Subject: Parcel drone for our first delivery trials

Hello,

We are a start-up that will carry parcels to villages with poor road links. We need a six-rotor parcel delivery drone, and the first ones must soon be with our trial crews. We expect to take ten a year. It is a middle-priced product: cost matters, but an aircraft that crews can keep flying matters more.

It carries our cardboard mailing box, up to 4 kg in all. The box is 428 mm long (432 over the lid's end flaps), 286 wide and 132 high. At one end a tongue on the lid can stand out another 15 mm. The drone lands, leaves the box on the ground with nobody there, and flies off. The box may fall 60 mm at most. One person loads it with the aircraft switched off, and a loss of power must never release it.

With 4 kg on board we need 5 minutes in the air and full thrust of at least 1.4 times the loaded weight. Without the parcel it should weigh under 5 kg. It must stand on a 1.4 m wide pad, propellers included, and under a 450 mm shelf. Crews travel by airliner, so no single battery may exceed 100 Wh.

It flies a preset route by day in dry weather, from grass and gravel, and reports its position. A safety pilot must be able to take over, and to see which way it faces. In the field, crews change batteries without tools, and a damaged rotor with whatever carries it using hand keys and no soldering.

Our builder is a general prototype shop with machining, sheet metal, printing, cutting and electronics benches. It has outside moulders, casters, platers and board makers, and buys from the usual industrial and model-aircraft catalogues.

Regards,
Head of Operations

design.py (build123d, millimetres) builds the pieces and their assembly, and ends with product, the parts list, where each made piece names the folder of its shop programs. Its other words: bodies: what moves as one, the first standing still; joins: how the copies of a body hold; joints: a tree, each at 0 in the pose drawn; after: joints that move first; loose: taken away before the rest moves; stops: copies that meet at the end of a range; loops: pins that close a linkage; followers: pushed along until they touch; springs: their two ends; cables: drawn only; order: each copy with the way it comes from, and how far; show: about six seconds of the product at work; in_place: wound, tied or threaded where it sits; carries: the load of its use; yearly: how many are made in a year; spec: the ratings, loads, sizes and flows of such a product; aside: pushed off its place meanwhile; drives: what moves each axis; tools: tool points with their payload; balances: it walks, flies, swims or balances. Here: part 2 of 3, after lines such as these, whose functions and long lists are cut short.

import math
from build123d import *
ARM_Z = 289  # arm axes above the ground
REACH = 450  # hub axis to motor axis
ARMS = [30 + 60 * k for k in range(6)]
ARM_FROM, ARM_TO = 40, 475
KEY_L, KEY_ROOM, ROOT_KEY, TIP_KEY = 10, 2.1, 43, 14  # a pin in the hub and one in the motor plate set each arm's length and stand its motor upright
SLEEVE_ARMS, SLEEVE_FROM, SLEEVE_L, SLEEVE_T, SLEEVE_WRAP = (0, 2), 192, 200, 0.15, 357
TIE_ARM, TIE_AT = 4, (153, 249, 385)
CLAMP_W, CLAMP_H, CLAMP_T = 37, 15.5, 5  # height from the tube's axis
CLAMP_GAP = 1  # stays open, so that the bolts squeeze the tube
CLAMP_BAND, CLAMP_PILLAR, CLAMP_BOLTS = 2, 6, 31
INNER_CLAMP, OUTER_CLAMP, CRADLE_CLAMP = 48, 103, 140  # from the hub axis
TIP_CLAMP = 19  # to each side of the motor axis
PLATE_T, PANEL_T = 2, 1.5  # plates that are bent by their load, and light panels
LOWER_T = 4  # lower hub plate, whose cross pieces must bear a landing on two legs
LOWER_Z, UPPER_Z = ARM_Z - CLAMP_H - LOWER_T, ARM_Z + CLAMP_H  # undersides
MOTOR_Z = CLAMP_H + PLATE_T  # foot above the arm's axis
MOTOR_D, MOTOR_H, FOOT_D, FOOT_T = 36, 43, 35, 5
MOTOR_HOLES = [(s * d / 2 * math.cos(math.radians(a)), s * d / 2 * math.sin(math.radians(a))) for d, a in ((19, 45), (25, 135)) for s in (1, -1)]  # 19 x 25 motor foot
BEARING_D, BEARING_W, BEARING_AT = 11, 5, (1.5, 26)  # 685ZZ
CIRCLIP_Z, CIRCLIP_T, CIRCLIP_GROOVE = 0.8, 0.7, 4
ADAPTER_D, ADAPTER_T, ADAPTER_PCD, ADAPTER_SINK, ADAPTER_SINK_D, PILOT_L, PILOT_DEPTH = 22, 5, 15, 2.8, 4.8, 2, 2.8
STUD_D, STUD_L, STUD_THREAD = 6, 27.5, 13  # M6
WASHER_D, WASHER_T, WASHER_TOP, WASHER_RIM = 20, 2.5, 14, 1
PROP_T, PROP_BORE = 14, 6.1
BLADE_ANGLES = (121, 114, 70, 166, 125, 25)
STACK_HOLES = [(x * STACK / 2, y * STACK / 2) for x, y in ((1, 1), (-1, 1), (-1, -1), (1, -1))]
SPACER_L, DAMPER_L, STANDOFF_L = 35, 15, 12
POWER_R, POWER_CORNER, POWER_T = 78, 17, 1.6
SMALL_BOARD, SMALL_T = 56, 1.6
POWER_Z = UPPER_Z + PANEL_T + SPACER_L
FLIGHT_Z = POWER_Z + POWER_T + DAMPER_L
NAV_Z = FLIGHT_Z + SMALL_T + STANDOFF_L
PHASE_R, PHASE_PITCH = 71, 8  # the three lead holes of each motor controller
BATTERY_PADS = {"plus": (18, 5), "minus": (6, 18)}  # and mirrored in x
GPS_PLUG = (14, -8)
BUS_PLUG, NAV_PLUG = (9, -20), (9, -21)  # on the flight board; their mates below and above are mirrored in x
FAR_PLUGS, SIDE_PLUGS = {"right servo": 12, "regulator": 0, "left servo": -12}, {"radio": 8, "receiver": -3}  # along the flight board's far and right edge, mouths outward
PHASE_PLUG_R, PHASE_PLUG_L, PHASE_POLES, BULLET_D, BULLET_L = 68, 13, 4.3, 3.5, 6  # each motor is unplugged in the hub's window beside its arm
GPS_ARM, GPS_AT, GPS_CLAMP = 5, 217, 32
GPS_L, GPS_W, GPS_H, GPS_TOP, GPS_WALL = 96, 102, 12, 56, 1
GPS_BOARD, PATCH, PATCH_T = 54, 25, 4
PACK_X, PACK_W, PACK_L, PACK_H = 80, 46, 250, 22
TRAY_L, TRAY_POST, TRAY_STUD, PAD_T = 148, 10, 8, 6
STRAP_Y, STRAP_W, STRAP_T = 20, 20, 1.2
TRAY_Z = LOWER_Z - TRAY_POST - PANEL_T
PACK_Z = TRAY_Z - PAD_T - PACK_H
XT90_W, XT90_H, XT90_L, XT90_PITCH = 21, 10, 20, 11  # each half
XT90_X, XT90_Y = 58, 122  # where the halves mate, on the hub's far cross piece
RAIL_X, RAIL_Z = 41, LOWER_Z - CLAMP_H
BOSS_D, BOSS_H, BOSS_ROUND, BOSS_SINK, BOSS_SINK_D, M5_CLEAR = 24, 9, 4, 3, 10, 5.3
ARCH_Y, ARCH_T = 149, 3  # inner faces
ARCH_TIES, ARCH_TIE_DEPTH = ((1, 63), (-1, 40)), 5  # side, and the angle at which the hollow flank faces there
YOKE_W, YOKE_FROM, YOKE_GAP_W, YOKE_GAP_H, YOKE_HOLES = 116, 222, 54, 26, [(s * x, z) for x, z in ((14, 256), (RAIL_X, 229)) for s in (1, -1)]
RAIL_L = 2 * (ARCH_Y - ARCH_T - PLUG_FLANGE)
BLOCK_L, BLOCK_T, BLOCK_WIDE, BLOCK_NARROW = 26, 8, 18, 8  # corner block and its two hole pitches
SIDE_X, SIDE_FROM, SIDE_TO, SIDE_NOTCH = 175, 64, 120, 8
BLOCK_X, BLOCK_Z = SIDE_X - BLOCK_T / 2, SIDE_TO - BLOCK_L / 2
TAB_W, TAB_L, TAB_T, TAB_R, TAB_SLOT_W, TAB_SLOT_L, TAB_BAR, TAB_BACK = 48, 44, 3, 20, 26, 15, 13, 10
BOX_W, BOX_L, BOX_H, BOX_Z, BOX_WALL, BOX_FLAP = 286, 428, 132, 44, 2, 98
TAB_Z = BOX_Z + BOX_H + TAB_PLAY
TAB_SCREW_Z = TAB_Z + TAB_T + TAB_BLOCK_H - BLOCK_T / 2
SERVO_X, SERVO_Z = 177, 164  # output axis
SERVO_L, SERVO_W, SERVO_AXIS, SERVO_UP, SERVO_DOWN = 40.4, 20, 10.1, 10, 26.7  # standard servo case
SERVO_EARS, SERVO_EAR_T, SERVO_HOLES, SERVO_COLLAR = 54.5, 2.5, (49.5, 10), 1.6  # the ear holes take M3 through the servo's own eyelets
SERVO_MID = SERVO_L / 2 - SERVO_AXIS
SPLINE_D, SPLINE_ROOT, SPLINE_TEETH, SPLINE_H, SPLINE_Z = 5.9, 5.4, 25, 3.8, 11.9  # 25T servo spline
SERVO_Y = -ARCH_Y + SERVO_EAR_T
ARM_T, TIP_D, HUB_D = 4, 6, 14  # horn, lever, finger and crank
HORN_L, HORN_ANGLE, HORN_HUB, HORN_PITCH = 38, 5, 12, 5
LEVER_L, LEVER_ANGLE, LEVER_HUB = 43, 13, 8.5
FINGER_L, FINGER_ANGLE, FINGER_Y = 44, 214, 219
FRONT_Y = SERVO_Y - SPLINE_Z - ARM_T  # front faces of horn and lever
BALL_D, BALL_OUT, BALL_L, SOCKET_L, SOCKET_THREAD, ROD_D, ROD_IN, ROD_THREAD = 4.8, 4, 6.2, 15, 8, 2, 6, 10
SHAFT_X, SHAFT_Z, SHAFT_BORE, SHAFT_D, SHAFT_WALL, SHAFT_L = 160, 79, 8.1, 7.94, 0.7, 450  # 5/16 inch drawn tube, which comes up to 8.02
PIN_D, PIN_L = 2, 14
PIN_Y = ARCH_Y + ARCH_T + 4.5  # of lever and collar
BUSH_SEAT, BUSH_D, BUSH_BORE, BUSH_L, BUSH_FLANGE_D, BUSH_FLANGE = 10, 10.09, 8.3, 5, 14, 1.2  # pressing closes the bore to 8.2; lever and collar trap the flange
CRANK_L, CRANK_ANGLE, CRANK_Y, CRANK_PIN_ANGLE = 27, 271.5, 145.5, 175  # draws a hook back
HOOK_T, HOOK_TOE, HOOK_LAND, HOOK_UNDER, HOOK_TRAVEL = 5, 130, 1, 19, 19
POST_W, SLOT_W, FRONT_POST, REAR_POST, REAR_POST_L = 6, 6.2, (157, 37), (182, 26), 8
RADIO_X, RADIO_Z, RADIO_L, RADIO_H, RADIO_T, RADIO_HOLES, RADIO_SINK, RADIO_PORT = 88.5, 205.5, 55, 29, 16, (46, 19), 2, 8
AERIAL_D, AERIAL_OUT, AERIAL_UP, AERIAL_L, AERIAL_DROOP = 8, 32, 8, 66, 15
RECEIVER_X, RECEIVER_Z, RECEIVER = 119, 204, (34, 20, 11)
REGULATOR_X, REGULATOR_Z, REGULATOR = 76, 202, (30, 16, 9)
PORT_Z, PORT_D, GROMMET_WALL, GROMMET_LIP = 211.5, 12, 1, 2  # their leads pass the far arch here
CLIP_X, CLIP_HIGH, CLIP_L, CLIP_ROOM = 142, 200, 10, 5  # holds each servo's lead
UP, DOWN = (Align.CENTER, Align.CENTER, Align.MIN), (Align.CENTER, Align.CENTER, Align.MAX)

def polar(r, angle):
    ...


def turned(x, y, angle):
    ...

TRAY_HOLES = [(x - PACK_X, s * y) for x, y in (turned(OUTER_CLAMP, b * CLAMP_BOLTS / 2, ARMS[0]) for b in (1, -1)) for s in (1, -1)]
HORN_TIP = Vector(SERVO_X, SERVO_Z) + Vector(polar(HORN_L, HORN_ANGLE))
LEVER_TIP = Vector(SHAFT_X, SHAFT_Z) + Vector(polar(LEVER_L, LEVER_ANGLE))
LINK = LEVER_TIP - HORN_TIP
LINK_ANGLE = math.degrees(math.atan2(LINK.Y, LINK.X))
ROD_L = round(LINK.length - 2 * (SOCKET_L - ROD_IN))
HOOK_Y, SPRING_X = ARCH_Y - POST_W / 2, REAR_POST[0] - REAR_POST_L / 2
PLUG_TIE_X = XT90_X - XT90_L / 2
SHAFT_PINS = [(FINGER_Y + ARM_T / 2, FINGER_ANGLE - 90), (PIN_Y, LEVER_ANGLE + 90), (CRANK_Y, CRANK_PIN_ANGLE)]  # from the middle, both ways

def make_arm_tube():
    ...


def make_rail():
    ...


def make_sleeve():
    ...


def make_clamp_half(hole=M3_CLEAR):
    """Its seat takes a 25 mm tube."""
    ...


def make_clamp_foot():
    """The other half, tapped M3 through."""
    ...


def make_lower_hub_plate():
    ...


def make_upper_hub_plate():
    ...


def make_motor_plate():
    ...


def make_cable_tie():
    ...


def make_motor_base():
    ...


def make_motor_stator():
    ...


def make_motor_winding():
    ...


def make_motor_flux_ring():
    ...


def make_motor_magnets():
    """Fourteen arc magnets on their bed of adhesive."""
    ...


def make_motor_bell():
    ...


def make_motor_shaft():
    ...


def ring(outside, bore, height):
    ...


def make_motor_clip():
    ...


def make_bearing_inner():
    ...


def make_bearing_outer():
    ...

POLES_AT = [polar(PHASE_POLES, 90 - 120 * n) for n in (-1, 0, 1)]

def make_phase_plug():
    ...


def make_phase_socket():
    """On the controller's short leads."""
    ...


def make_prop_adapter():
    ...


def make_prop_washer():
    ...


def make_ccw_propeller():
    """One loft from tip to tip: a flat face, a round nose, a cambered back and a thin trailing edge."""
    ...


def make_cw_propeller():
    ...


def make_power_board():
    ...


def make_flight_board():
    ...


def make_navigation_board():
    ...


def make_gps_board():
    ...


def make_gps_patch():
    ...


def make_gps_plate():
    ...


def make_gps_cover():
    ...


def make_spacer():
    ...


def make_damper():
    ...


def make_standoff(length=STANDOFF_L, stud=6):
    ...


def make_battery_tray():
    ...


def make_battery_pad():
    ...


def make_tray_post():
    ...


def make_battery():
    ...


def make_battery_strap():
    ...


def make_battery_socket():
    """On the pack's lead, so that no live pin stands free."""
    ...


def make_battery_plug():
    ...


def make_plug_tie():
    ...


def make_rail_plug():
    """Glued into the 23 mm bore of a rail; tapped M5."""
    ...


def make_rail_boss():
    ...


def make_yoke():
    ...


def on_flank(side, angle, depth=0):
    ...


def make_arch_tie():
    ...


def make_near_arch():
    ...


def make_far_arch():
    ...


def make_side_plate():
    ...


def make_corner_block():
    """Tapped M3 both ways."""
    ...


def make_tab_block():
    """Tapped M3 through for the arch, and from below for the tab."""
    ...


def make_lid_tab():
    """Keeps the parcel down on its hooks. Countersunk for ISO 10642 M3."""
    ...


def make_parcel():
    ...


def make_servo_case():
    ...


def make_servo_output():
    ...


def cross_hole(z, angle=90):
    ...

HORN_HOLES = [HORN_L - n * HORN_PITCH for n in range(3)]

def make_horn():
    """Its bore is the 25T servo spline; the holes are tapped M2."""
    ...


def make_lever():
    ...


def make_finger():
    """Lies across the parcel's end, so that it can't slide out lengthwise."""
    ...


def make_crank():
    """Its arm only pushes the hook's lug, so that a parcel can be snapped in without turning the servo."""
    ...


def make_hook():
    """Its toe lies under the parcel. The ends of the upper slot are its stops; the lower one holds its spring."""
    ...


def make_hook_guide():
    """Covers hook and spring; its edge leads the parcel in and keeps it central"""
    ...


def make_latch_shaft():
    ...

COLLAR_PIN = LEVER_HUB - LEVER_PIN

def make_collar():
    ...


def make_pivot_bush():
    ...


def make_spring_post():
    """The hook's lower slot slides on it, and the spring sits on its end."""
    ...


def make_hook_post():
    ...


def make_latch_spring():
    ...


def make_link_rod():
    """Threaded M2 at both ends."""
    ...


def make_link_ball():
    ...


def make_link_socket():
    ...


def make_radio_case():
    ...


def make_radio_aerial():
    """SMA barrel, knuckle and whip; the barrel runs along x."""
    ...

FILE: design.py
def module(size):
    with BuildPart() as case:
        Box(*size, align=UP)
        fillet(case.edges().filter_by(Axis.Z), 2)
        chamfer(case.edges().filter_by(Plane.XY), 0.8)
    return case.part


def make_receiver():
    with BuildPart() as receiver:
        add(module(RECEIVER))
        with BuildSketch(Plane.XZ.offset(-RECEIVER[1] / 2)):
            with Locations((7, RECEIVER[2] / 2)):
                Circle(4)  # stub aerial
        extrude(amount=-22)
        fillet(receiver.edges().group_by(Axis.Y)[-1], 1.5)
    return receiver.part


def make_regulator():
    return module(REGULATOR)


def make_grommet():
    """A length of U strip, laid round the port's edge; its ends butt."""
    with BuildPart() as grommet:
        with Locations((0, 0, -GROMMET_WALL / 2), (0, 0, ARCH_T + GROMMET_WALL / 2)):
            Cylinder(PORT_D / 2 + GROMMET_LIP, GROMMET_WALL)
        Cylinder(PORT_D / 2, ARCH_T, align=UP)
        Hole(PORT_D / 2 - GROMMET_WALL)
        fillet(grommet.edges().filter_by(GeomType.CIRCLE).group_by(SortBy.RADIUS)[0], 0.8)
    return grommet.part


def make_lead_clip():
    with BuildPart() as clip:
        with BuildSketch(Plane.YZ):
            Rectangle(12, 1, align=(Align.CENTER, Align.MIN))
            with Locations((0, 1 + CLIP_ROOM / 2)):
                RectangleRounded(CLIP_ROOM + 2, CLIP_ROOM + 2, 1.5)
                RectangleRounded(CLIP_ROOM, CLIP_ROOM, 0.5, mode=Mode.SUBTRACT)
            with Locations((CLIP_ROOM / 2, 1.5)):
                Rectangle(3, 1, mode=Mode.SUBTRACT)  # the lead is pushed in here
        extrude(amount=CLIP_L / 2, both=True)
    return clip.part


# ---------------------------------------------------------------- standard parts

def screw(kind, d, length):
    head, high, key = {("cap", 2): (3.8, 2, 1.5), ("cap", 2.5): (4.5, 2.5, 2), ("cap", 3): (5.5, 3, 2.5), ("button", 2.5): (4.7, 1.4, 1.5), ("button", 3): (5.7, 1.65, 2), ("button", 5): (9.5, 2.75, 3), ("sunk", 3): (6.7, 0, 2)}[kind, d]
    with BuildPart() as part:
        Cylinder(d / 2, length, align=DOWN)
        if kind == "cap":
            Cylinder(head / 2, high, align=UP)
            chamfer(part.edges().group_by(Axis.Z)[-1], high / 10)
        elif kind == "button":
            with BuildSketch(Plane.XZ):
                with BuildLine():
                    Polyline((0.22 * head, high), (0, high), (0, 0), (head / 2, 0), (head / 2, 0.15 * high))
                    RadiusArc((head / 2, 0.15 * high), (0.22 * head, high), -head / 2)
                make_face()
            revolve(axis=Axis.Z)
        else:
            Cone(d / 2, head / 2, (head - d) / 2, align=DOWN)
        with BuildSketch(Plane.XY.offset(high)):
            RegularPolygon(key / 2, 6, major_radius=False)
        extrude(amount=-0.5 * key, mode=Mode.SUBTRACT)
    return part.part


def lock_nut(d):
    flats, hexagon, high = {2.5: (5, 2, 2.75), 3: (5.5, 2.4, 4), 6: (10, 5.2, 7)}[d]
    with BuildPart() as nut:
        with BuildSketch():
            RegularPolygon(flats / 2, 6, major_radius=False)
        extrude(amount=hexagon)
        with Locations((0, 0, hexagon)):
            Cone(0.47 * flats, 0.4 * flats, high - hexagon, align=UP)
        Hole(d / 2)
    return nut.part


def make_link_nut():
    """Jams the socket on its rod"""
    with BuildPart() as nut:
        with BuildSketch():
            RegularPolygon(2, 6, major_radius=False)
        extrude(amount=1.6)
        Hole(ROD_D / 2)
    return nut.part


def spring_pin(length):
    with BuildPart() as pin:
        Cylinder(PIN_D / 2, length)
        chamfer(pin.edges().filter_by(GeomType.CIRCLE), 0.45, 0.2)
        Hole(PIN_D / 2 - 0.4)
        with Locations((0, -PIN_D / 2)):
            Box(0.24, PIN_D, length, mode=Mode.SUBTRACT)
    return pin.part


# ---------------------------------------------------------------- places

FLIP, HALF_TURN = Rot(180, 0, 0), Rot(0, 0, 180)
ENDS, SIDES, SIX = (Location(), HALF_TURN), (1, -1), range(6)  # near and far end; right and left side
SIDE_ARMS, END_ARMS = (0, 2, 3, 5), (1, 4)


def arm(k, x=0, y=0, z=0):
    return Rot(0, 0, ARMS[k]) * Pos(x, y, ARM_Z + z)


def motor(k):
    return arm(k, REACH, 0, MOTOR_Z)


def rotor(k, z=0):
    return motor(k) * Pos(0, 0, z) * Rot(0, 0, BLADE_ANGLES[k] - ARMS[k])


def facing(x, y, z, angle=0, side=1, way=-1):
    """A piece standing across the cradle, its z along way * y and its x at that angle above level; side -1 gives the mirrored place."""
    c, s = polar(1, angle)
    return Location(Plane((side * x, y, z), x_dir=(side * c, 0, s), z_dir=(0, way, 0)))


def upper_half(at):
    return at * Location(Plane.YZ.offset(-CLAMP_T / 2))


def lower_half(at):
    return upper_half(at * FLIP)


def bolts(clamps, z, down=True):
    """Both bolt places of each clamp; a screw's shank points down, a nut stands up, or the other way round."""
    return [c * Pos(0, s * CLAMP_BOLTS / 2, z) * (Location() if down else FLIP) for c in clamps for s in (1, -1)]


def both_latches(*right):
    return [end * place for end in ENDS for place in right]


def behind_legs(x, y, z, thickness):
    """Right near, right far, left near and left far; y is the middle of the piece's thickness."""
    return [end * facing(x, s * e * y + thickness / 2, z) for end, s in zip(ENDS, SIDES) for e in (-1, 1)]


def beside_arm(k):
    """Midway to the arm before it, where its controller lies."""
    return arm(k) * Rot(0, 0, -180 / len(ARMS))


inner = [arm(k, INNER_CLAMP) for k in SIX]
outer_side, outer_end = ([arm(k, OUTER_CLAMP) for k in arms] for arms in (SIDE_ARMS, END_ARMS))
deck = [arm(k, CRADLE_CLAMP) for k in END_ARMS]
tips = [arm(k, REACH + s * TIP_CLAMP) for k in SIX for s in (-1, 1)]
gps_clamps = [arm(GPS_ARM, GPS_AT + s * GPS_CLAMP) for s in (-1, 1)]
rails = [Pos(s * RAIL_X, 0, RAIL_Z) * Rot(0, 0, 90) for s in SIDES]
hangers = [r * Pos(e * CRADLE_CLAMP, 0) for r in rails for e in (-1, 1)]
roots = inner + outer_side + outer_end
gps = arm(GPS_ARM, GPS_AT, 0, CLAMP_H)
trays = [end * Pos(PACK_X, 0) for end in ENDS]
FACE = -ARCH_Y - ARCH_T  # the near arch's outer face
ON_PLATE, ON_PANEL = CLAMP_H + LOWER_T, CLAMP_H + PANEL_T
servos = both_latches(facing(SERVO_X, SERVO_Y, SERVO_Z, 90))
servo_holes = [p * Pos(-SERVO_MID + i * SERVO_HOLES[0] / 2, j * SERVO_HOLES[1] / 2) for p in servos for i in (1, -1) for j in (1, -1)]
outputs = both_latches(facing(SERVO_X, SERVO_Y, SERVO_Z, HORN_ANGLE))
shafts = both_latches(facing(SHAFT_X, 0, SHAFT_Z))
balls = both_latches(*[facing(p.X, FRONT_Y - BALL_OUT, p.Y, LINK_ANGLE + turn) for p, turn in ((HORN_TIP, 0), (LEVER_TIP, 180))])
POSTS = [(s * x, z) for s in SIDES for x, z in (FRONT_POST, REAR_POST)]
phase_plugs = [beside_arm(k) * Pos(PHASE_PLUG_R, 0) for k in SIX]
radio = facing(RADIO_X, FACE, RADIO_Z)
radio_holes = [radio * Pos(i * RADIO_HOLES[0] / 2, j * RADIO_HOLES[1] / 2) for i in (1, -1) for j in (1, -1)]
side_plates = [end * Location(Plane.YZ.offset(SIDE_X)) for end in ENDS]
tabs = [end * Pos(0, -ARCH_Y + TAB_BACK, TAB_Z + TAB_T) * FLIP for end in ENDS]
sockets = [Pos(s * XT90_X, XT90_Y, LOWER_Z + LOWER_T) * Rot(0, 0, 90 * s) for s in SIDES]

PLACES = {
    "Arm tube": [arm(k, ARM_FROM) for k in SIX],
    "Key pin": {"root": [arm(k, ROOT_KEY, 0, KEY_L / 2 - ON_PLATE) for k in SIX], "tip": [arm(k, REACH - TIP_KEY, 0, MOTOR_Z - KEY_L / 2) for k in SIX]},
    "Phase plug": phase_plugs,
    "Phase socket": phase_plugs,
    "Sleeve": [arm(k, SLEEVE_FROM) * Rot(90, 0, 0) for k in SLEEVE_ARMS],
    "Cable tie": [arm(TIE_ARM, r) * Rot(a, 0, 0) for r, a in zip(TIE_AT, (50, 40, -100))],
    "Clamp foot": {"root": [lower_half(c) for c in roots + deck], "gps": [lower_half(c) for c in gps_clamps], "rail": [upper_half(c) for c in hangers]},
    "Clamp half": {"root": [upper_half(c) for c in roots + deck], "gps": [upper_half(c) for c in gps_clamps], "rail": [lower_half(c) for c in hangers]},
    "Tip clamp half": {"upper": [upper_half(c) for c in tips], "lower": [lower_half(c) for c in tips]},
    "Clamp bolt": bolts(tips, MOTOR_Z),
    "Screw M3x22": {"root": bolts(roots, ON_PANEL) + bolts(deck, CLAMP_H), "gps": bolts(gps_clamps, ON_PANEL), "rail": bolts(hangers, -CLAMP_H, False)},
    "Lock nut": {"tip": bolts(tips, -CLAMP_H, False),
                 "guide": [end * facing(x, -ARCH_Y + POST_W + PLATE_T, z, way=1) for end in ENDS for x, z in POSTS],
                 "cover": [gps * Pos(*p) * FLIP for p in STACK_HOLES],
                 "yoke": [end * facing(x, -ARCH_Y + ARCH_T, z, way=1) for end in ENDS for x, z in YOKE_HOLES],
                 "servo": [p * FLIP for p in servo_holes]},
    "Motor plate": [arm(k, REACH, 0, CLAMP_H) for k in SIX],
    "Motor base": [motor(k) for k in SIX],
    "Motor stator": [motor(k) for k in SIX],
    "Motor winding": [motor(k) for k in SIX],
    "Motor flux ring": [rotor(k) for k in SIX],
    "Motor magnets": [rotor(k) for k in SIX],
    "Motor bell": [rotor(k) for k in SIX],
    "Motor shaft": [rotor(k) for k in SIX],
    "Motor clip": [rotor(k, CIRCLIP_Z) for k in SIX],
    "Motor bearing inner": [rotor(k, z) for k in SIX for z in BEARING_AT],
    "Motor bearing outer": [rotor(k, z) for k in SIX for z in BEARING_AT],
    "Prop adapter": [rotor(k, MOTOR_H) for k in SIX],
    "Adapter screw": [rotor(k, MOTOR_H + ADAPTER_T - ADAPTER_SINK) * Pos(*polar(ADAPTER_PCD / 2, a)) for k in SIX for a in (0, 120, 240)],
    "CW propeller": [rotor(k, MOTOR_H + ADAPTER_T) for k in SIX[::2]],
    "CCW propeller": [rotor(k, MOTOR_H + ADAPTER_T) for k in SIX[1::2]],
    "Prop washer": [rotor(k, MOTOR_H + ADAPTER_T + PROP_T) for k in SIX],
    "Prop nut": [rotor(k, MOTOR_H + ADAPTER_T + PROP_T + WASHER_T) for k in SIX],
    "Screw M3x6": {"motor": [motor(k) * Pos(*p, -PLATE_T) * FLIP for k in SIX for p in MOTOR_HOLES],
                   "stack": [Pos(*p, NAV_Z + SMALL_T) for p in STACK_HOLES],
                   "horn": [p * Pos(0, 0, SPLINE_Z + ARM_T + 0.5) for p in outputs],
                   "tray": [t * Pos(*p, TRAY_Z) * FLIP for t in trays for p in TRAY_HOLES]},
    "Screw M3x8": {"spacer": [Pos(*p, UPPER_Z) * FLIP for p in STACK_HOLES],
                   "root": bolts(inner + outer_end + deck, -ON_PLATE, False),
                   "rail": bolts(hangers, ON_PLATE),
                   "side": [p * Pos(e * (ARCH_Y - BLOCK_T / 2), BLOCK_Z + s * BLOCK_NARROW / 2, PANEL_T) for p in side_plates for e in (1, -1) for s in (1, -1)]},
    "Screw M3x10": {role: [end * facing(x, FACE, z) for end in ENDS for x, z in holes] for role, holes in (
        ("block", [(s * BLOCK_X, BLOCK_Z + t * BLOCK_WIDE / 2) for s in SIDES for t in (1, -1)]),
        ("tab", [(s * BLOCK_WIDE / 2, TAB_SCREW_Z) for s in SIDES]))},
    "Screw M3x12": [end * facing(x, FACE, z) for end in ENDS for x, z in YOKE_HOLES],
    "Screw M3x16": [end * facing(x, FACE, z) for end in ENDS for x, z in POSTS],
    "Servo screw": [p * Pos(0, 0, SERVO_EAR_T + ARCH_T) for p in servo_holes],
    "Spacer": [Pos(*p, UPPER_Z + PANEL_T) for p in STACK_HOLES],
    "Damper": [Pos(*p, POWER_Z + POWER_T) for p in STACK_HOLES],
    "Standoff": [Pos(*p, FLIGHT_Z + SMALL_T) for p in STACK_HOLES],
    "GPS screw": [gps * Pos(*p, PANEL_T + GPS_H + SMALL_T) for p in STACK_HOLES],
    "Tray post": bolts(outer_side, -ON_PLATE, False),
    "Battery tray": [t * Pos(0, 0, TRAY_Z) for t in trays],
    "Battery pad": [t * Pos(0, 0, TRAY_Z - PAD_T) for t in trays],
    "Battery": [t * Pos(0, 0, PACK_Z) for t in trays],
    "Battery strap": [t * Pos(0, e * STRAP_Y, PACK_Z) for t in trays for e in (-1, 1)],
    "Battery socket": sockets,
    "Battery plug": sockets,
    "Plug tie": [Pos(s * PLUG_TIE_X, XT90_Y, LOWER_Z + LOWER_T + XT90_H) for s in SIDES],
    "Arch tie": [Pos(on_flank(s, a)[0], FACE + ARCH_T / 2, on_flank(s, a)[1]) * Rot(0, s * (90 - a), 0) for s, a in ARCH_TIES],
    "Lead clip": both_latches(facing(CLIP_X, -ARCH_Y, CLIP_HIGH, way=1)),
    "Rail": [r * Pos(-RAIL_L / 2, 0) for r in rails],
    "Rail plug": [facing(RAIL_X, e * (ARCH_Y - ARCH_T), RAIL_Z, side=s, way=-e) for e in (-1, 1) for s in SIDES],
    "Rail boss": [facing(RAIL_X, e * ARCH_Y, RAIL_Z, side=s, way=e) for e in (-1, 1) for s in SIDES],
    "Boss screw": [facing(RAIL_X, e * (ARCH_Y + BOSS_H - BOSS_SINK), RAIL_Z, side=s, way=e) for e in (-1, 1) for s in SIDES],
    "Yoke": [end * facing(0, -ARCH_Y + ARCH_T, 0) for end in ENDS],
    "Side plate": side_plates,
    "Corner block": [end * facing(BLOCK_X, -ARCH_Y, BLOCK_Z, 90, s, 1) for end in ENDS for s in SIDES],
    "Tab block": [end * facing(0, -ARCH_Y + BLOCK_T, TAB_Z + TAB_T) for end in ENDS],
    "Lid tab": tabs,
    "Tab screw": [t * Pos(s * BLOCK_WIDE / 2, TAB_BACK - BLOCK_T / 2, TAB_T - 0.05) for t in tabs for s in SIDES],
    "Pivot bush": [end * facing(SHAFT_X, FACE - BUSH_FLANGE, SHAFT_Z, 0, s, 1) for end in ENDS for s in SIDES],
    "Hook post": behind_legs(FRONT_POST[0], HOOK_Y, FRONT_POST[1], POST_W),
    "Spring post": behind_legs(REAR_POST[0], HOOK_Y, REAR_POST[1], POST_W),
    "Hook": behind_legs(0, HOOK_Y, 0, HOOK_T),
    "Hook guide": behind_legs(0, ARCH_Y - POST_W - PLATE_T / 2, 0, PLATE_T),
    "Latch spring": [p * Rot(0, -90, 0) for p in behind_legs(SPRING_X, HOOK_Y, REAR_POST[1], 0)],
    "Servo case": servos,
    "Servo output": outputs,
    "Horn": [p * Pos(0, 0, SPLINE_Z) for p in outputs],
    "Horn washer": [p * Pos(0, 0, SPLINE_Z + ARM_T) for p in outputs],
    "Latch shaft": shafts,
    "Lever": both_latches(facing(SHAFT_X, FRONT_Y, SHAFT_Z, LEVER_ANGLE, way=1)),
    "Collar": both_latches(facing(SHAFT_X, PIN_Y - COLLAR_PIN, SHAFT_Z, LEVER_ANGLE, way=1)),
    "Finger": [facing(SHAFT_X, e * FINGER_Y, SHAFT_Z, FINGER_ANGLE, s, e) for s in SIDES for e in (-1, 1)],
    "Crank": behind_legs(SHAFT_X, CRANK_Y, SHAFT_Z, ARM_T),
    "Cross pin": [p * cross_hole(s * e * y, angle) for s, p in zip(SIDES, shafts) for y, angle in SHAFT_PINS for e in (1, -1)],
    "Link ball": balls,
    "Link socket": balls,
    "Link screw": [p * Pos(0, 0, BALL_L - 0.4 - BALL_OUT) for p in balls],
    "Link nut": [p * Pos(SOCKET_L, 0) * Rot(0, 90, 0) for p in balls],
    "Link rod": [p * Pos((LINK.length - ROD_L) / 2, 0) * Rot(0, 90, 0) for p in balls[::2]],
    "Radio screw": [p * Pos(0, 0, RADIO_T - RADIO_SINK) for p in radio_holes],
    "Radio nut": [p * Pos(0, 0, -ARCH_T) * FLIP for p in radio_holes],
}


def places(piece):
    at = PLACES[piece]
    return [p for role in at.values() for p in role] if isinstance(at, dict) else at


def copies(piece, *roles):
    """The names of a piece's copies, or of those in the given roles."""
    at = PLACES[piece]
    kinds = [role for role, some in at.items() for _ in some] if roles else [None] * len(places(piece))
    return [f"{piece}-{n + 1}" for n, role in enumerate(kinds) if not roles or role in roles]


def share(k, of, *lists):
    """The k-th of so many equal shares of each list; a piece's name stands for all its copies."""
    lists = [copies(x) if isinstance(x, str) else x for x in lists]
    return [name for names in lists for name in names[k * len(names) // of:(k + 1) * len(names) // of]]


def placed(piece, shape):
    return [p * shape for p in places(piece)]


if __name__ == "__main__":
    assembly = Compound(children=[
        Pos(0, 0, LOWER_Z) * make_lower_hub_plate(),  # Lower hub plate-1
        Pos(0, 0, UPPER_Z) * make_upper_hub_plate(),  # Upper hub plate-1
        *placed("Arm tube", make_arm_tube()),  # Arm tube
        *placed("Key pin", spring_pin(KEY_L)),  # Key pin
        *placed("Phase plug", make_phase_plug()),  # Phase plug
        *placed("Phase socket", make_phase_socket()),  # Phase socket
        *placed("Sleeve", make_sleeve()),  # Sleeve
        *placed("Cable tie", make_cable_tie()),  # Cable tie
        *placed("Clamp foot", make_clamp_foot()),  # Clamp foot
        *placed("Clamp half", make_clamp_half()),  # Clamp half
        *placed("Tip clamp half", make_clamp_half()),  # Tip clamp half
        *placed("Clamp bolt", screw("cap", 3, 40)),  # Clamp bolt
        *placed("Lock nut", lock_nut(3)),  # Lock nut
        *placed("Motor plate", make_motor_plate()),  # Motor plate
        *placed("Motor base", make_motor_base()),  # Motor base
        *placed("Motor stator", make_motor_stator()),  # Motor stator
        *placed("Motor winding", make_motor_winding()),  # Motor winding
        *placed("Motor flux ring", make_motor_flux_ring()),  # Motor flux ring
        *placed("Motor magnets", make_motor_magnets()),  # Motor magnets
        *placed("Motor bell", make_motor_bell()),  # Motor bell
        *placed("Motor shaft", make_motor_shaft()),  # Motor shaft
        *placed("Motor clip", make_motor_clip()),  # Motor clip
        *placed("Motor bearing inner", make_bearing_inner()),  # Motor bearing inner
        *placed("Motor bearing outer", make_bearing_outer()),  # Motor bearing outer
        *placed("Prop adapter", make_prop_adapter()),  # Prop adapter
        *placed("Adapter screw", screw("cap", 2.5, 6)),  # Adapter screw
        *placed("CW propeller", make_cw_propeller()),  # CW propeller
        *placed("CCW propeller", make_ccw_propeller()),  # CCW propeller
        *placed("Prop washer", make_prop_washer()),  # Prop washer
        *placed("Prop nut", lock_nut(6)),  # Prop nut
        *placed("Screw M3x6", screw("button", 3, 6)),  # Screw M3x6
        *placed("Screw M3x8", screw("button", 3, 8)),  # Screw M3x8
        *placed("Screw M3x10", screw("button", 3, 10)),  # Screw M3x10
        *placed("Screw M3x12", screw("button", 3, 12)),  # Screw M3x12
        *placed("Screw M3x16", screw("button", 3, 16)),  # Screw M3x16
        *placed("Screw M3x22", screw("cap", 3, 22)),  # Screw M3x22
        *placed("Spacer", make_spacer()),  # Spacer
        Pos(0, 0, POWER_Z) * make_power_board(),  # Power board-1
        *placed("Damper", make_damper()),  # Damper
        Pos(0, 0, FLIGHT_Z) * make_flight_board(),  # Flight board-1
        *placed("Standoff", make_standoff()),  # Standoff
        Pos(0, 0, NAV_Z) * make_navigation_board(),  # Navigation board-1
        gps * make_gps_plate(),  # GPS plate-1
        gps * Pos(0, 0, PANEL_T) * make_gps_cover(),  # GPS cover-1
        gps * Pos(0, 0, PANEL_T + GPS_H) * make_gps_board(),  # GPS board-1
        gps * Pos(0, 0, PANEL_T + GPS_H + SMALL_T) * make_gps_patch(),  # GPS patch-1
        *placed("GPS screw", screw("button", 3, 20)),  # GPS screw
        *placed("Tray post", make_tray_post()),  # Tray post
        *placed("Battery tray", make_battery_tray()),  # Battery tray
        *placed("Battery pad", make_battery_pad()),  # Battery pad
        *placed("Battery", make_battery()),  # Battery
        *placed("Battery strap", make_battery_strap()),  # Battery strap
        *placed("Battery socket", make_battery_socket()),  # Battery socket
        *placed("Battery plug", make_battery_plug()),  # Battery plug
        *placed("Plug tie", make_plug_tie()),  # Plug tie
        *placed("Rail", make_rail()),  # Rail
        *placed("Rail plug", make_rail_plug()),  # Rail plug
        *placed("Rail boss", make_rail_boss()),  # Rail boss
        *placed("Boss screw", screw("button", 5, 16)),  # Boss screw
        facing(0, -ARCH_Y, 0) * make_near_arch(),  # Near arch-1
        HALF_TURN * facing(0, -ARCH_Y, 0) * make_far_arch(),  # Far arch-1
        *placed("Arch tie", make_arch_tie()),  # Arch tie
        *placed("Yoke", make_yoke()),  # Yoke
        *placed("Side plate", make_side_plate()),  # Side plate
        *placed("Corner block", make_corner_block()),  # Corner block
        *placed("Tab block", make_tab_block()),  # Tab block
        *placed("Lid tab", make_lid_tab()),  # Lid tab
        *placed("Tab screw", screw("sunk", 3, 10)),  # Tab screw
        *placed("Pivot bush", make_pivot_bush()),  # Pivot bush
        *placed("Spring post", make_spring_post()),  # Spring post
        *placed("Hook post", make_hook_post()),  # Hook post
        *placed("Hook guide", make_hook_guide()),  # Hook guide
        *placed("Servo case", make_servo_case()),  # Servo case
        *placed("Servo output", make_servo_output()),  # Servo output
        *placed("Servo screw", screw("button", 3, 10)),  # Servo screw
        *placed("Horn", make_horn()),  # Horn
        *placed("Horn washer", ring(7, 3.2, 0.5)),  # Horn washer
        *placed("Latch shaft", make_latch_shaft()),  # Latch shaft
        *placed("Lever", make_lever()),  # Lever
        *placed("Collar", make_collar()),  # Collar
        *placed("Finger", make_finger()),  # Finger
        *placed("Hook", make_hook()),  # Hook
        *placed("Cross pin", spring_pin(PIN_L)),  # Cross pin
        *placed("Crank", make_crank()),  # Crank
        *placed("Latch spring", make_latch_spring()),  # Latch spring
        *placed("Link ball", make_link_ball()),  # Link ball
        *placed("Link socket", make_link_socket()),  # Link socket
        *placed("Link screw", screw("cap", 2, 10)),  # Link screw
        *placed("Link nut", make_link_nut()),  # Link nut
        *placed("Link rod", make_link_rod()),  # Link rod
        radio * make_radio_case(),  # Radio case-1
        radio * Pos(RADIO_L / 2, AERIAL_UP, RADIO_T / 2 + 2) * make_radio_aerial(),  # Radio aerial-1
        *placed("Radio screw", screw("button", 2.5, 20)),  # Radio screw
        *placed("Radio nut", lock_nut(2.5)),  # Radio nut
        facing(RECEIVER_X, -FACE + RECEIVER[2], RECEIVER_Z) * make_receiver(),  # Receiver-1
        facing(REGULATOR_X, -FACE, REGULATOR_Z, way=1) * make_regulator(),  # Regulator-1
        facing(0, ARCH_Y, PORT_Z, way=1) * make_grommet(),  # Grommet-1
        *placed("Lead clip", make_lead_clip()),  # Lead clip
        Pos(0, 0, BOX_Z) * make_parcel(),  # Parcel-1
    ])


# ---------------------------------------------------------------- cables

def lead(d, finish, points, at=Location()):
    """A cable through (place, heading) pairs, given about that place."""
    return {"d": d, "finish": finish, "through": [["frame", [round(v, 2) for v in (at * Pos(*p)).position], [round(v, 3) for v in (Location((0, 0, 0), at.orientation) * Pos(Vector(*way).normalized())).position]] for p, way in points]}


def cores(d, colours, points, across=(1, 0, 0)):
    """A flat lead: its cores lie side by side, at first along "across", and follow one way without twisting."""
    side, last, sides = Vector(across), Vector(points[0][1]).normalized(), []
    for _, way in points:
        way = Vector(way).normalized()
        side, last = side - (last + way) * side.dot(way) / (1 + last.dot(way)), way
        sides.append(side * d * 1.05)
    return [lead(d, f"{colour} rubber", [(Vector(p) + side * (n - (len(colours) - 1) / 2), way) for (p, way), side in zip(points, sides)]) for n, colour in enumerate(colours)]


PHASE_COLOURS = ("white rubber", "black rubber", "#3a4fa8 rubber")
PLUS_X, MINUS_X, PLUS_Y, MINUS_Y, RISING, FALLING = (1, 0, 0), (-1, 0, 0), (0, 1, 0), (0, -1, 0), (0, 0, 1), (0, 0, -1)
LANE_X, SOCKET_Z = 25, FLIGHT_Z - 3  # the cradle's leads drop through the hub on each side of the far arm


def controller_lead(k, n):
    """From the controller beside arm k, over the board's edge, and down through the upper plate to its socket; n is -1, 0 or 1."""
    top, (y, z), end = POWER_Z + POWER_T - ARM_Z, POLES_AT[n + 1], PHASE_PLUG_R + PHASE_PLUG_L
    return lead(2.3, PHASE_COLOURS[n + 1], [((PHASE_R, n * PHASE_PITCH, top + 1.5), PLUS_X), ((PHASE_R + 6, n * PHASE_PITCH * 0.9, top + 1.5), PLUS_X), ((end + 9, n * 5.5, top - 12), FALLING),
                                            ((end + 9, y, z + 9), FALLING), ((end, y, z), MINUS_X)], beside_arm(k))


def motor_lead(k, n):
    """From the plug, round into the tube, out of its far end and back into the motor's foot."""
    level, low, high, y = (0, 2.5, -2.5)[n + 1], -1, MOTOR_Z + 3, -3 * n
    inward = (*polar(1, 150), 0)
    return lead(2.3, "black rubber", [((*turned(PHASE_PLUG_R - PHASE_PLUG_L, POLES_AT[n + 1][0], -30), POLES_AT[n + 1][1]), inward), ((*polar(35, -30), level), inward), ((*polar(26.8, -15), level), (*polar(1, 75), 0)),
                                      ((35, 0, level), PLUS_X), ((REACH + 21, y, low), PLUS_X), ((REACH + 21 + (high - low) / 2, y, (high + low) / 2), RISING), ((REACH + 21, y, high), MINUS_X), ((REACH + 11.5, y, high), MINUS_X)], arm(k))


def battery_leads(s, pole):
    """From the pack's side up to its socket; and from the plug over the upper plate, plus lying on minus, to the power board."""
    n, finish = (1, "red rubber") if pole == "plus" else (-1, "black rubber")
    y, z, level, (px, py) = XT90_Y + n * XT90_PITCH / 2, LOWER_Z + LOWER_T + XT90_H / 2, UPPER_Z + 13.5 + 2.7 * n, BATTERY_PADS[pole]
    side, low = PACK_X + PACK_W / 2, PACK_Z + PACK_H / 2
    from_pack = [((side, y - 14, low), PLUS_X), ((side + (z - low) / 2, y - 7, (low + z) / 2), (0, 0.3, 1)), ((side, y, z), MINUS_X), ((XT90_X + XT90_L, y, z), MINUS_X)]
    to_board = [((XT90_X - XT90_L, y, z), MINUS_X), ((20, y, z + 18), (-0.1, 0, 1)), ((17, y - 20, level), MINUS_Y), ((0.85 * px, py + 21, level), MINUS_Y), ((px, py, POWER_Z), RISING)]
    return [lead(5, finish, [((s * p[0], *p[1:]), (s * w[0], *w[1:])) for p, w in points]) for points in (from_pack, to_board)]


def down_lane(s, y):
    return [((s * LANE_X, y, POWER_Z - 12), FALLING), ((s * LANE_X, y, RAIL_Z - 14), FALLING)]


def from_far_edge(name, s, y):
    """Out of a socket, in a loose bow over the power board, and down through the hub."""
    return [((FAR_PLUGS[name], SMALL_BOARD / 2 - 4, SOCKET_Z), PLUS_Y), ((s * (LANE_X - 3), y - 22, SOCKET_Z + (y - 80) / 2), (s * 0.2, 1, 0)), *down_lane(s, y)]


def from_right_edge(name, y):
    out = SMALL_BOARD / 2 + 14 - SIDE_PLUGS[name] / 2
    return [((SMALL_BOARD / 2, SIDE_PLUGS[name], SOCKET_Z), PLUS_X), ((out, 26, SOCKET_Z + 1), PLUS_Y), ((LANE_X + 3, y - 22, SOCKET_Z + (y - 80) / 2), (-0.2, 1, 0)), *down_lane(1, y)]


def to_near_arch(level):
    """Along between the rails, and round to the right behind the arch."""
    return [((14, 55, level), MINUS_Y), ((8, -108, level), MINUS_Y), ((35, -134, level), PLUS_X)]


def to_servo(s, level):
    """Along the inside of its arch, through a clip, and down into the servo's case."""
    in_clip = [((s * (CLIP_X + e * CLIP_L / 2), -s * (ARCH_Y - 1 - CLIP_ROOM / 2), CLIP_HIGH), (s, 0, 0)) for e in (-1, 1)]
    return [((s * 112, -s * 137, level), (s, 0, 0)), *in_clip, ((s * 168, -s * 134, 195), (s, s, -0.7)), ((s * SERVO_X, s * SERVO_LEAD_Y, SERVO_Z + SERVO_AXIS), FALLING)]

def through_port(level, out):
    """Through the far arch, and round toward the right at that distance from it."""
    return [((0, ARCH_Y - 16, level), PLUS_Y), ((0, -FACE + 1, level), PLUS_Y), ((out, -FACE + 1 + out, level), PLUS_X)]


def ribbon(ways, x, y, low, high):
    """From a plug on one board to the plug under the next."""
    return cores(0.8, ["red"] + ["black"] * (ways - 1), [((x, y, low + 1), (0, 0, 1)), ((0, y, (low + high) / 2), (-x, 0, 0)), ((-x, y, high - 1), (0, 0, 1))], (0, 1, 0))


SERVO_LEAD_Y = SERVO_Y + SERVO_DOWN - 4
along_gps = lambda r, y, z: (*turned(r, y, ARMS[GPS_ARM]), z)

# Supply rails, and what hangs on them:
#   22.2 V: two 6S 3500 mAh 30C packs in parallel: 40 A hovering with 2 kg, 61 A with 4 kg, 144 A at most. Each has its own 80 A fuse, a 90 A plug, which is the isolator, and 10 AWG leads to the power board.
#     motors 1 to 6: one three-phase bridge each on the power board, with a 30 A fuse, a shunt and a thermistor; 15 A hovering with 4 kg, 24 A at full thrust; three 18 AWG leads and a keyed plug in the hub
#     servo regulator: a 3 A fuse on the power board and a two-core lead with a JST XH plug; the two converters: a 1 A fuse
#   12 V, 1 A: converter on the power board, for the eighteen gate drivers, through the arming switch under the board's near edge: off, no bridge can conduct; on, a red lamp shows
#   6 V, 5 A: servo regulator; lead with a 5 A Micro-Fit plug to the flight board's servo rail, and a three-core lead from there to each latch servo, 2.3 A stalled; both take one signal, so that they open together
#   5 V, 1 A: converter on the power board, for its six processors; bus cable, with their I2C, to the flight board; from there to the receiver, the telemetry radio and the navigation board
#   3.3 V: a regulator on each small board, for processor, gyroscopes, accelerometers and barometer; two sleeved three-core leads from the navigation board to the GPS and its compass, out on the arm
#   The firmware, which is not designed here, must limit each motor's current, cut the motors from the receiver and land on low voltage. The parcel is loaded and held without power.
CABLES = [
    *[run(k, n) for run in (controller_lead, motor_lead) for k in SIX for n in (-1, 0, 1)],
    *[cable for s in SIDES for pole in BATTERY_PADS for cable in battery_leads(s, pole)],
    *cores(1.2, ("white", "red", "black"), [*from_far_edge("right servo", 1, 82), *to_near_arch(210), *to_servo(1, 210)]),
    *cores(1.2, ("white", "red", "black"), [*from_far_edge("left servo", -1, 82), ((-28, 112, 204), PLUS_Y), ((-50, 134, 204), MINUS_X), *to_servo(-1, 204)]),
    *cores(1, ("red", "black", "black", "black"), [*from_right_edge("radio", 86), *to_near_arch(RADIO_Z), ((RADIO_X - 16, -132, RADIO_Z), PLUS_X), ((RADIO_X, -ARCH_Y + 2, RADIO_Z), MINUS_Y), ((RADIO_X, FACE, RADIO_Z), MINUS_Y)], PLUS_Y),
    *cores(1, ("red", "#b5622a", "#5a3a24"), [*from_right_edge("receiver", 90), *through_port(PORT_Z + 2.8, 12), ((REGULATOR_X, -FACE + 11, PORT_Z + 3), PLUS_X), ((RECEIVER_X - RECEIVER[0] / 2, -FACE + 6, RECEIVER_Z + 5), PLUS_X)], PLUS_Y),
    *cores(1.5, ("red", "black"), [*from_far_edge("regulator", -1, 86), *through_port(PORT_Z, 8), ((REGULATOR_X - REGULATOR[0] / 2, -FACE + 5, REGULATOR_Z + 3), PLUS_X)]),
    *cores(1.5, ("red", "black"), [((0, POWER_R, POWER_Z - 3), PLUS_Y), ((-12, POWER_R + 12, POWER_Z - 3), MINUS_X), ((-LANE_X, 90, POWER_Z - 16), FALLING), down_lane(-1, 90)[1], *through_port(PORT_Z - 2.6, 8), ((REGULATOR_X - REGULATOR[0] / 2, -FACE + 5, REGULATOR_Z - 3), PLUS_X)]),
    *ribbon(5, -BUS_PLUG[0], BUS_PLUG[1], POWER_Z + POWER_T, FLIGHT_Z),
    *ribbon(4, *NAV_PLUG, FLIGHT_Z + SMALL_T, NAV_Z),
    *cores(2.2, ["dark grey"] * 2, [((*GPS_PLUG, NAV_Z + SMALL_T + 2.5), (1, -0.6, 0)), (along_gps(42, -6, NAV_Z + 2.5), along_gps(1, -0.2, -0.5)), (along_gps(80, -10, POWER_Z + 9), along_gps(1, 0, -1.1)),
                                   (along_gps(112, -2, UPPER_Z + 10), along_gps(1, 0.15, -0.5)), (along_gps(150, 0, UPPER_Z + 2), along_gps(1, 0, 0)), (along_gps(GPS_AT - GPS_BOARD / 2, 0, UPPER_Z + PANEL_T + GPS_H + 3.5), along_gps(1, 0, 0.4))], (*polar(1, ARMS[GPS_ARM] + 90), 0)),
]


# ---------------------------------------------------------------- product

def made(piece, material, finish, **more):
    return {piece: {"folder": piece.lower().replace(" ", "_"), "material": material, "finish": finish, **more}}


def bought(piece, name, material, finish, grams, **more):
    return {piece: {"bought": name, "material": material, "finish": finish, "grams": grams, **more}}


def thread(d, start, end, male=False):
    return {"male": male, "d": d, "pitch": {2: 0.4, 2.5: 0.45, 3: 0.5, 6: 1}[d], "from": list(start), "to": list(end)}


def put(names, way, travel=30):
    return {"put": copies(names) if isinstance(names, str) and names in PLACES else [names] if isinstance(names, str) else names, "from": list(way), "travel": travel}


def outward(k):
    return (*polar(1, ARMS[k]), 0)


LAMINATE, ALLOY, CARBON, BLACK, BLUE = "phenolic laminate", "aluminium 6061-T6", "#1d1d1f plastic", "black anodised", "#1a62b5 anodised"
MOTOR = "brushless outrunner motor 2820, 450 KV, 22.2 V, 17 A, 24 A for 60 s, shaft 5"
SERVO = "digital metal-gear servo 40 x 20, 25T spline, 6 V, 2 N m"
BALL_LINK, GPS, RADIO, XT90 = "ball link 4.8 mm, M2", "GPS receiver module 3.3 V with 25 mm patch and I2C compass", "telemetry radio 868 MHz 5 V with aerial", "XT90-S anti-spark connector, 90 A"
CLAMP, MT60, PROPELLER = "multirotor tube clamp 25 mm, 5 wide, M3 at 31", "MT60 three-pole connector, 3.5 mm bullets, 60 A", "beech propeller 13 x 6.5 inch, bore 6, varnished and balanced"
MOTOR_FIXED = ("Motor base", "Motor stator", "Motor winding", "Motor bearing outer")
MOTOR_TURNING = ("Motor flux ring", "Motor magnets", "Motor bell", "Motor shaft", "Motor clip", "Motor bearing inner")
PROPELLERS = [f"{'CCW' if k % 2 else 'CW'} propeller-{k // 2 + 1}" for k in SIX]
ABOVE, BELOW, NEAR, FAR = (0, 0, 1), (0, 0, -1), (0, -1, 0), (0, 1, 0)
HANDS = list(enumerate(zip(SIDES, ("right", "left"))))
ARCHES = ("Near arch-1", "Far arch-1")
BALL_Y = FRONT_Y - BALL_OUT
STUDS = lambda height, stud=6: [thread(3, (0, 0, 0), (0, 0, -stud), True), thread(3, (0, 0, height), (0, 0, height - 6))]
HOOKS = [(f"{hand} {end} hook", f"Hook-{2 * i + n + 1}", 2 * i + n, s, e) for i, (s, hand) in HANDS for n, (e, end) in enumerate(((-1, "near"), (1, "far")))]  # body, copy, index, side, end
GRIPPED = [f"Arm tube-{k + 1}" for k in (*SIX, *SIDE_ARMS, *END_ARMS, *END_ARMS, GPS_ARM, GPS_ARM)] + [f"Rail-{n}" for n in (1, 1, 2, 2)]  # by each aluminium clamp


def arm_steps(k):
    """Built on its motor, which stands on its head; the leads are then drawn through the tube."""
    return [{"put": share(k, 6, *MOTOR_FIXED, *MOTOR_TURNING)}, put(share(k, 6, "Prop adapter"), ABOVE), put(share(k, 6, "Adapter screw"), ABOVE),
            put(share(k, 6, "Motor plate"), BELOW), put(share(k, 6, copies("Screw M3x6", "motor"), copies("Key pin", "tip")), BELOW), put(share(k, 6, "Clamp bolt"), ABOVE, 45),
            put(share(k, 6, copies("Tip clamp half", "upper")), BELOW, 45), put(share(k, 6, "Arm tube"), BELOW, 45),
            put(share(k, 6, copies("Tip clamp half", "lower")), BELOW), put(share(k, 6, copies("Lock nut", "tip")), BELOW)]


def arch_steps(e):
    """Everything that is screwed to one arch."""
    out, inside = (NEAR, FAR) if e == 0 else (FAR, NEAR)
    return [{"put": [ARCHES[e]]}, put(share(e, 2, "Yoke", "Corner block", "Tab block", "Lead clip"), inside), put(share(e, 2, "Pivot bush"), out),
            put(share(e, 2, "Screw M3x12", "Screw M3x16", *[copies("Screw M3x10", role) for role in PLACES["Screw M3x10"]]), out), put(share(e, 2, copies("Lock nut", "yoke")), inside),
            *[put(copies(piece)[e::2], inside) for piece in ("Hook post", "Spring post", "Hook", "Latch spring", "Hook guide")], put(share(e, 2, copies("Lock nut", "guide")), inside),
            put(share(e, 2, "Lid tab"), BELOW), put(share(e, 2, "Tab screw"), BELOW),
            put(share(e, 2, "Servo case", "Servo output"), inside), put(share(e, 2, "Servo screw"), out), put(share(e, 2, copies("Lock nut", "servo")), inside)]


def link_steps(i, s, hand):
    """Horn and link of one latch."""
    out = (0, -s, 0)
    ends_on = [put(share(2 * i + n, 4, *pieces), (s * way * LINK.X, 0, way * LINK.Y), 10) for pieces in (["Link nut"], ["Link socket", "Link ball"]) for n, way in enumerate((-1, 1))]
    return [put(share(i, 2, "Horn"), out), put(share(i, 2, "Horn washer"), out), put(share(i, 2, copies("Screw M3x6", "horn")), out),
            {"group": f"{hand} link", "steps": [{"put": share(i, 2, "Link rod")}, *ends_on]}, put(f"@{hand} link", out), put(share(i, 2, "Link screw"), out)]


def pin_steps(n):
    """The cross pins of the n-th kind of hub."""
    return [put(share(3 * i + n, 6, "Cross pin"), (s * polar(1, SHAFT_PINS[n][1])[0], 0, polar(1, SHAFT_PINS[n][1])[1]), 16) for i, (s, _) in HANDS]


product = {
    "name": "Six-rotor parcel delivery drone",
    "yearly": 10,
    "pieces": {
        **made("Lower hub plate", LAMINATE, CARBON), **made("Upper hub plate", LAMINATE, CARBON), **made("Motor plate", LAMINATE, CARBON),
        **made("GPS plate", LAMINATE, CARBON), **made("Battery tray", LAMINATE, CARBON), **made("Near arch", LAMINATE, CARBON), **made("Far arch", LAMINATE, CARBON),
        **made("Yoke", LAMINATE, CARBON), **made("Side plate", LAMINATE, CARBON), **made("Lid tab", LAMINATE, CARBON), **made("Hook guide", LAMINATE, CARBON),
        **made("Corner block", ALLOY, BLACK), **made("Tab block", ALLOY, BLACK),
        **made("Rail plug", ALLOY, BLACK), **made("Rail boss", ALLOY, "dark grey anodised"),
        **made("Lever", ALLOY, "#35a7b8 anodised"), **made("Finger", "aluminium 5052-H32", BLUE), **made("Crank", ALLOY, BLACK), **made("Hook", "acetal (POM)", "black plastic"),
        **made("Latch shaft", ALLOY, BLACK), **made("Collar", ALLOY, BLACK), **made("Spring post", ALLOY, BLACK), **made("Pivot bush", "acetal (POM)", "black plastic"),
        **made("Latch spring", "spring steel", "blackened steel"),
        **made("Link rod", "stainless steel 304", "stainless steel", threads=[thread(2, (0, 0, 0), (0, 0, ROD_THREAD), True), thread(2, (0, 0, ROD_L), (0, 0, ROD_L - ROD_THREAD), True)]),
        **made("GPS cover", "PA12", "#1d1d1f plastic"), **made("Battery pad", "foam", "black foam"), **made("Sleeve", "PET", "white plastic", flexible=True),
        **made("Power board", "FR4", "black plastic"), **made("Flight board", "FR4", "black plastic"), **made("Navigation board", "FR4", "black plastic"),
        **bought("Arm tube", f"carbon fibre tube 25 x 23 x {ARM_TO - ARM_FROM}, notched and drilled by its supplier", "carbon fibre", CARBON, 50),
        **bought("Rail", f"carbon fibre tube 25 x 23 x {RAIL_L}", "carbon fibre", CARBON, 33),
        **bought("Motor base", MOTOR, "aluminium", BLACK, 13, threads=[thread(3, (*p, 0), (*p, FOOT_T)) for p in MOTOR_HOLES]),
        **bought("Motor stator", MOTOR, "silicon steel", "dark grey steel", 29), **bought("Motor winding", MOTOR, "copper", "copper", 24),
        **bought("Motor flux ring", MOTOR, "steel", "black paint", 28), **bought("Motor magnets", MOTOR, "neodymium", "nickel", 16),
        **bought("Motor bell", MOTOR, "aluminium", BLACK, 10, threads=[thread(2.5, (*polar(ADAPTER_PCD / 2, a), MOTOR_H), (*polar(ADAPTER_PCD / 2, a), MOTOR_H - 5)) for a in (0, 120, 240)]),
        **bought("Motor shaft", MOTOR, "hardened steel", "steel", 7), **bought("Motor clip", MOTOR, "spring steel", "blackened steel", 0.1),
        **bought("Motor bearing inner", MOTOR, "bearing steel", "steel", 0.6), **bought("Motor bearing outer", MOTOR, "bearing steel", "steel", 1.2),
        **bought("Prop adapter", "bolt-on propeller adapter M6, three holes on 15", "aluminium", BLACK, 6.5, threads=[thread(STUD_D, (0, 0, ADAPTER_T + STUD_L), (0, 0, ADAPTER_T + STUD_L - STUD_THREAD), True)]),
        **bought("Prop washer", f"propeller washer 6 x {WASHER_D}", "aluminium", BLACK, 1.6),
        **bought("CW propeller", f"{PROPELLER}, clockwise", "beech", "#e0ad55 varnish", 24), **bought("CCW propeller", f"{PROPELLER}, anticlockwise", "beech", "#e0ad55 varnish", 24),
        **bought("Clamp foot", f"{CLAMP}, aluminium, tapped half", "aluminium", BLACK, 2.8, threads=[thread(3, (x, CLAMP_GAP / 2, CLAMP_T / 2), (x, CLAMP_H, CLAMP_T / 2)) for x in (-CLAMP_BOLTS / 2, CLAMP_BOLTS / 2)]),
        **bought("Clamp half", f"{CLAMP}, aluminium, plain half", "aluminium", BLACK, 2.7), **bought("Tip clamp half", f"{CLAMP}, glass-filled nylon, half", "PA6-GF30", "black plastic", 1.4),
        **bought("Phase plug", f"{MT60}, male", "pa66", "black plastic", 3), **bought("Phase socket", f"{MT60}, female", "pa66", "black plastic", 3),
        **bought("Cable tie", "cable tie 2.5 x 160, nylon, 80 N", "pa66", "black plastic", 0.3, flexible=True),
        **bought("Spacer", "aluminium round spacer M3 x 35, threaded, outside 6", "aluminium", BLACK, 2.1, threads=[thread(3, (0, 0, 0), (0, 0, SPACER_L))]),
        **bought("Tray post", f"male-female hexagon standoff M3 x {TRAY_POST} + {TRAY_STUD}, 5.5 across flats, aluminium", "aluminium", BLACK, 0.7, threads=STUDS(TRAY_POST, TRAY_STUD)),
        **bought("Hook post", f"aluminium round spacer M3 x {POST_W}, bore 3.2, outside 6", "aluminium", BLACK, 0.3),
        **bought("Damper", f"rubber buffer mount 8 x {DAMPER_L} M3, stud 6 mm and tapped hole", "rubber bonded to steel", "black rubber", 2.2, threads=STUDS(DAMPER_L)),
        **bought("Standoff", f"male-female hexagon standoff M3 x {STANDOFF_L} + 6, 5.5 across flats, aluminium", "aluminium", BLACK, 0.8, threads=STUDS(STANDOFF_L)),
        **bought("GPS board", GPS, "FR4", "#23282c plastic", 11), **bought("GPS patch", GPS, "ceramic", "#f0dcc0 plastic", 10),
        # The packs are ordered with a fuse, and with a board that guards their charging but never cuts them off in flight
        **bought("Battery", "lithium polymer battery pack 6S 22.2 V 3500 mAh 30C, with 80 A fuse, charge protection and thermistor", "lithium polymer", "#b4b6b8 plastic", 520),
        **bought("Battery strap", "hook-and-loop strap 20 x 200", "webbing", "black fabric", 4, flexible=True),
        **bought("Battery socket", f"{XT90}, female", "pa66", "yellow plastic", 7), **bought("Battery plug", f"{XT90}, male", "pa66", "yellow plastic", 7),
        **bought("Plug tie", "cable tie 2.5 x 120, nylon, 80 N", "pa66", "black plastic", 0.3, flexible=True), **bought("Arch tie", "cable tie 2.5 x 60, nylon, 80 N", "pa66", "black plastic", 0.1, flexible=True),
        **bought("Grommet", f"flexible grommet strip for a {ARCH_T} mm panel, cut to length", "rubber", "black rubber", 0.4, flexible=True),
        **bought("Lead clip", f"self-adhesive cable clip {CLIP_ROOM} mm, nylon", "pa66", "black plastic", 0.4),
        **bought("Servo case", SERVO, "pa6, glass-filled", "black plastic", 59), **bought("Servo output", SERVO, "brass", "brass", 1.2, threads=[thread(3, (0, 0, SPLINE_Z + SPLINE_H), (0, 0, SPLINE_Z + SPLINE_H - 6.5))]),
        **bought("Link ball", BALL_LINK, "brass", "brass", 0.4), **bought("Link socket", BALL_LINK, "pa66", "black plastic", 0.3, threads=[thread(2, (SOCKET_L, 0, 0), (SOCKET_L - SOCKET_THREAD, 0, 0))]),
        **bought("Cross pin", "slotted spring pin ISO 8752 2 x 14, heavy duty, 2.82 kN", "spring steel", "oiled spring steel", 0.2, flexible=True),
        **bought("Key pin", f"slotted spring pin ISO 8752 2 x {KEY_L}, heavy duty, 2.82 kN", "spring steel", "oiled spring steel", 0.1, flexible=True),
        **bought("Horn", f"aluminium servo horn 25T, {HORN_L} mm, tapped M2", "aluminium", BLUE, 4, threads=[thread(2, (x, 0, 0), (x, 0, ARM_T)) for x in HORN_HOLES]),
        **bought("Radio case", RADIO, "ABS", "black plastic", 24), **bought("Radio aerial", RADIO, "TPE", "black rubber", 8),
        **bought("Receiver", "radio control receiver 2.4 GHz 5 V, with stub aerial", "ABS", "black plastic", 11),
        **bought("Regulator", "step-down regulator module 22.2 V to 6 V 5 A", "FR4", "#c9c4b0 plastic", 10),
        **bought("Parcel", f"cardboard mailing box {BOX_L} x {BOX_W} x {BOX_H}, empty", "cardboard", "#f1eee2 paint", 200, prop=True),
        # Every screw that ends in a metal thread goes in with medium threadlocker; the others have nylon-insert nuts.
        "Clamp bolt": {"bought": "ISO4762 M3x40", "finish": "stainless steel"}, "Lock nut": {"bought": "ISO10511 M3", "finish": "blackened steel"},
        "Adapter screw": {"bought": "ISO4762 M2.5x6"}, "Prop nut": {"bought": "ISO7040 M6", "finish": "blackened steel"},
        "Screw M3x6": {"bought": "ISO7380 M3x6", "finish": "blackened steel"}, "Screw M3x8": {"bought": "ISO7380 M3x8", "finish": "blackened steel"}, "Screw M3x10": {"bought": "ISO7380 M3x10", "finish": "blackened steel"},
        "Screw M3x12": {"bought": "ISO7380 M3x12", "finish": "blackened steel"}, "Screw M3x16": {"bought": "ISO7380 M3x16", "finish": "blackened steel"},
        "Screw M3x22": {"bought": "ISO4762 M3x22", "finish": "stainless steel"},
        "Servo screw": {"bought": "ISO7380 M3x10", "finish": "stainless steel"}, "GPS screw": {"bought": "ISO7380 M3x20", "finish": "blackened steel"}, "Boss screw": {"bought": "ISO7380 M5x16", "finish": "blackened steel"},
        "Tab screw": {"bought": "ISO10642 M3x10"}, "Horn washer": {"bought": "ISO7089 M3"}, "Link screw": {"bought": "ISO4762 M2x10", "finish": "stainless steel"}, "Link nut": {"bought": "ISO4032 M2", "finish": "blackened steel"},
        "Radio screw": {"bought": "ISO7380 M2.5x20", "finish": "stainless steel"}, "Radio nut": {"bought": "ISO10511 M2.5"},
    },
    "bodies": {
        "frame": ["Lower hub plate-1"],
        **{f"rotor {k + 1}": [PROPELLERS[k], *share(k, 6, *MOTOR_TURNING, "Prop adapter", "Adapter screw", "Prop washer", "Prop nut")] for k in SIX},
        **{f"{hand} horn": share(i, 2, "Servo output", "Horn", "Horn washer", copies("Screw M3x6", "horn")) + share(2 * i, 4, "Link ball", "Link screw") for i, (s, hand) in HANDS},
        **{f"{hand} link": share(i, 2, "Link socket", "Link nut", "Link rod") for i, (s, hand) in HANDS},
        **{f"{hand} latch": share(i, 2, "Latch shaft", "Lever", "Collar", "Finger", "Crank", "Cross pin") + share(2 * i + 1, 4, "Link ball", "Link screw") for i, (s, hand) in HANDS},
        **{body: [hook] for body, hook, *_ in HOOKS},
        "parcel": ["Parcel-1"],
    },
    "joins": [
        *[[half, gripped, "clamp"] for half, gripped in zip(copies("Clamp half"), GRIPPED)],
        *[[pin, "Lower hub plate-1", "press"] for pin in copies("Key pin", "root")],
        *[[pin, plate, "press"] for pin, plate in zip(copies("Key pin", "tip"), copies("Motor plate"))],
        *[[sleeve, f"Arm tube-{k + 1}", "glue"] for sleeve, k in zip(copies("Sleeve"), SLEEVE_ARMS)],
        *[[tie, f"Arm tube-{TIE_ARM + 1}", "tie"] for tie in copies("Cable tie")],
        *[[tie, "Near arch-1", "tie"] for tie in copies("Arch tie")],
        *[[plug, f"Rail-{n % 2 + 1}", "glue"] for n, plug in enumerate(copies("Rail plug"))],
        *[[pad, tray, "glue"] for pad, tray in zip(copies("Battery pad"), copies("Battery tray"))],
        *[[strap, f"{piece}-{n // 2 + 1}", "tie"] for n, strap in enumerate(copies("Battery strap")) for piece in ("Battery", "Battery tray")],
        *[[tie, held, "tie"] for tie, plug in zip(copies("Plug tie"), copies("Battery plug")) for held in (plug, "Lower hub plate-1")],
        *[[socket, plug, "press"] for kind in ("Battery", "Phase") for socket, plug in zip(copies(f"{kind} socket"), copies(f"{kind} plug"))],  # its sprung contacts hold it, and a hand pulls it off
        *[[clip, arch_plate, "glue"] for clip, arch_plate in zip(copies("Lead clip"), ARCHES)],
        *[[bush, ARCHES[n // 2], "press"] for n, bush in enumerate(copies("Pivot bush"))],
        *[[pin, f"Latch shaft-{n // 6 + 1}", "press"] for n, pin in enumerate(copies("Cross pin"))],
        *[[pin, hub, "press"] for i, (s, hand) in HANDS for pin, hub in zip(share(i, 2, "Cross pin"), share(i, 2, "Finger", *("Lever", "Collar")[::s], "Crank"))],
        ["Receiver-1", "Far arch-1", "glue"], ["Regulator-1", "Far arch-1", "glue"],  # on foam tape, which is not drawn
    ],
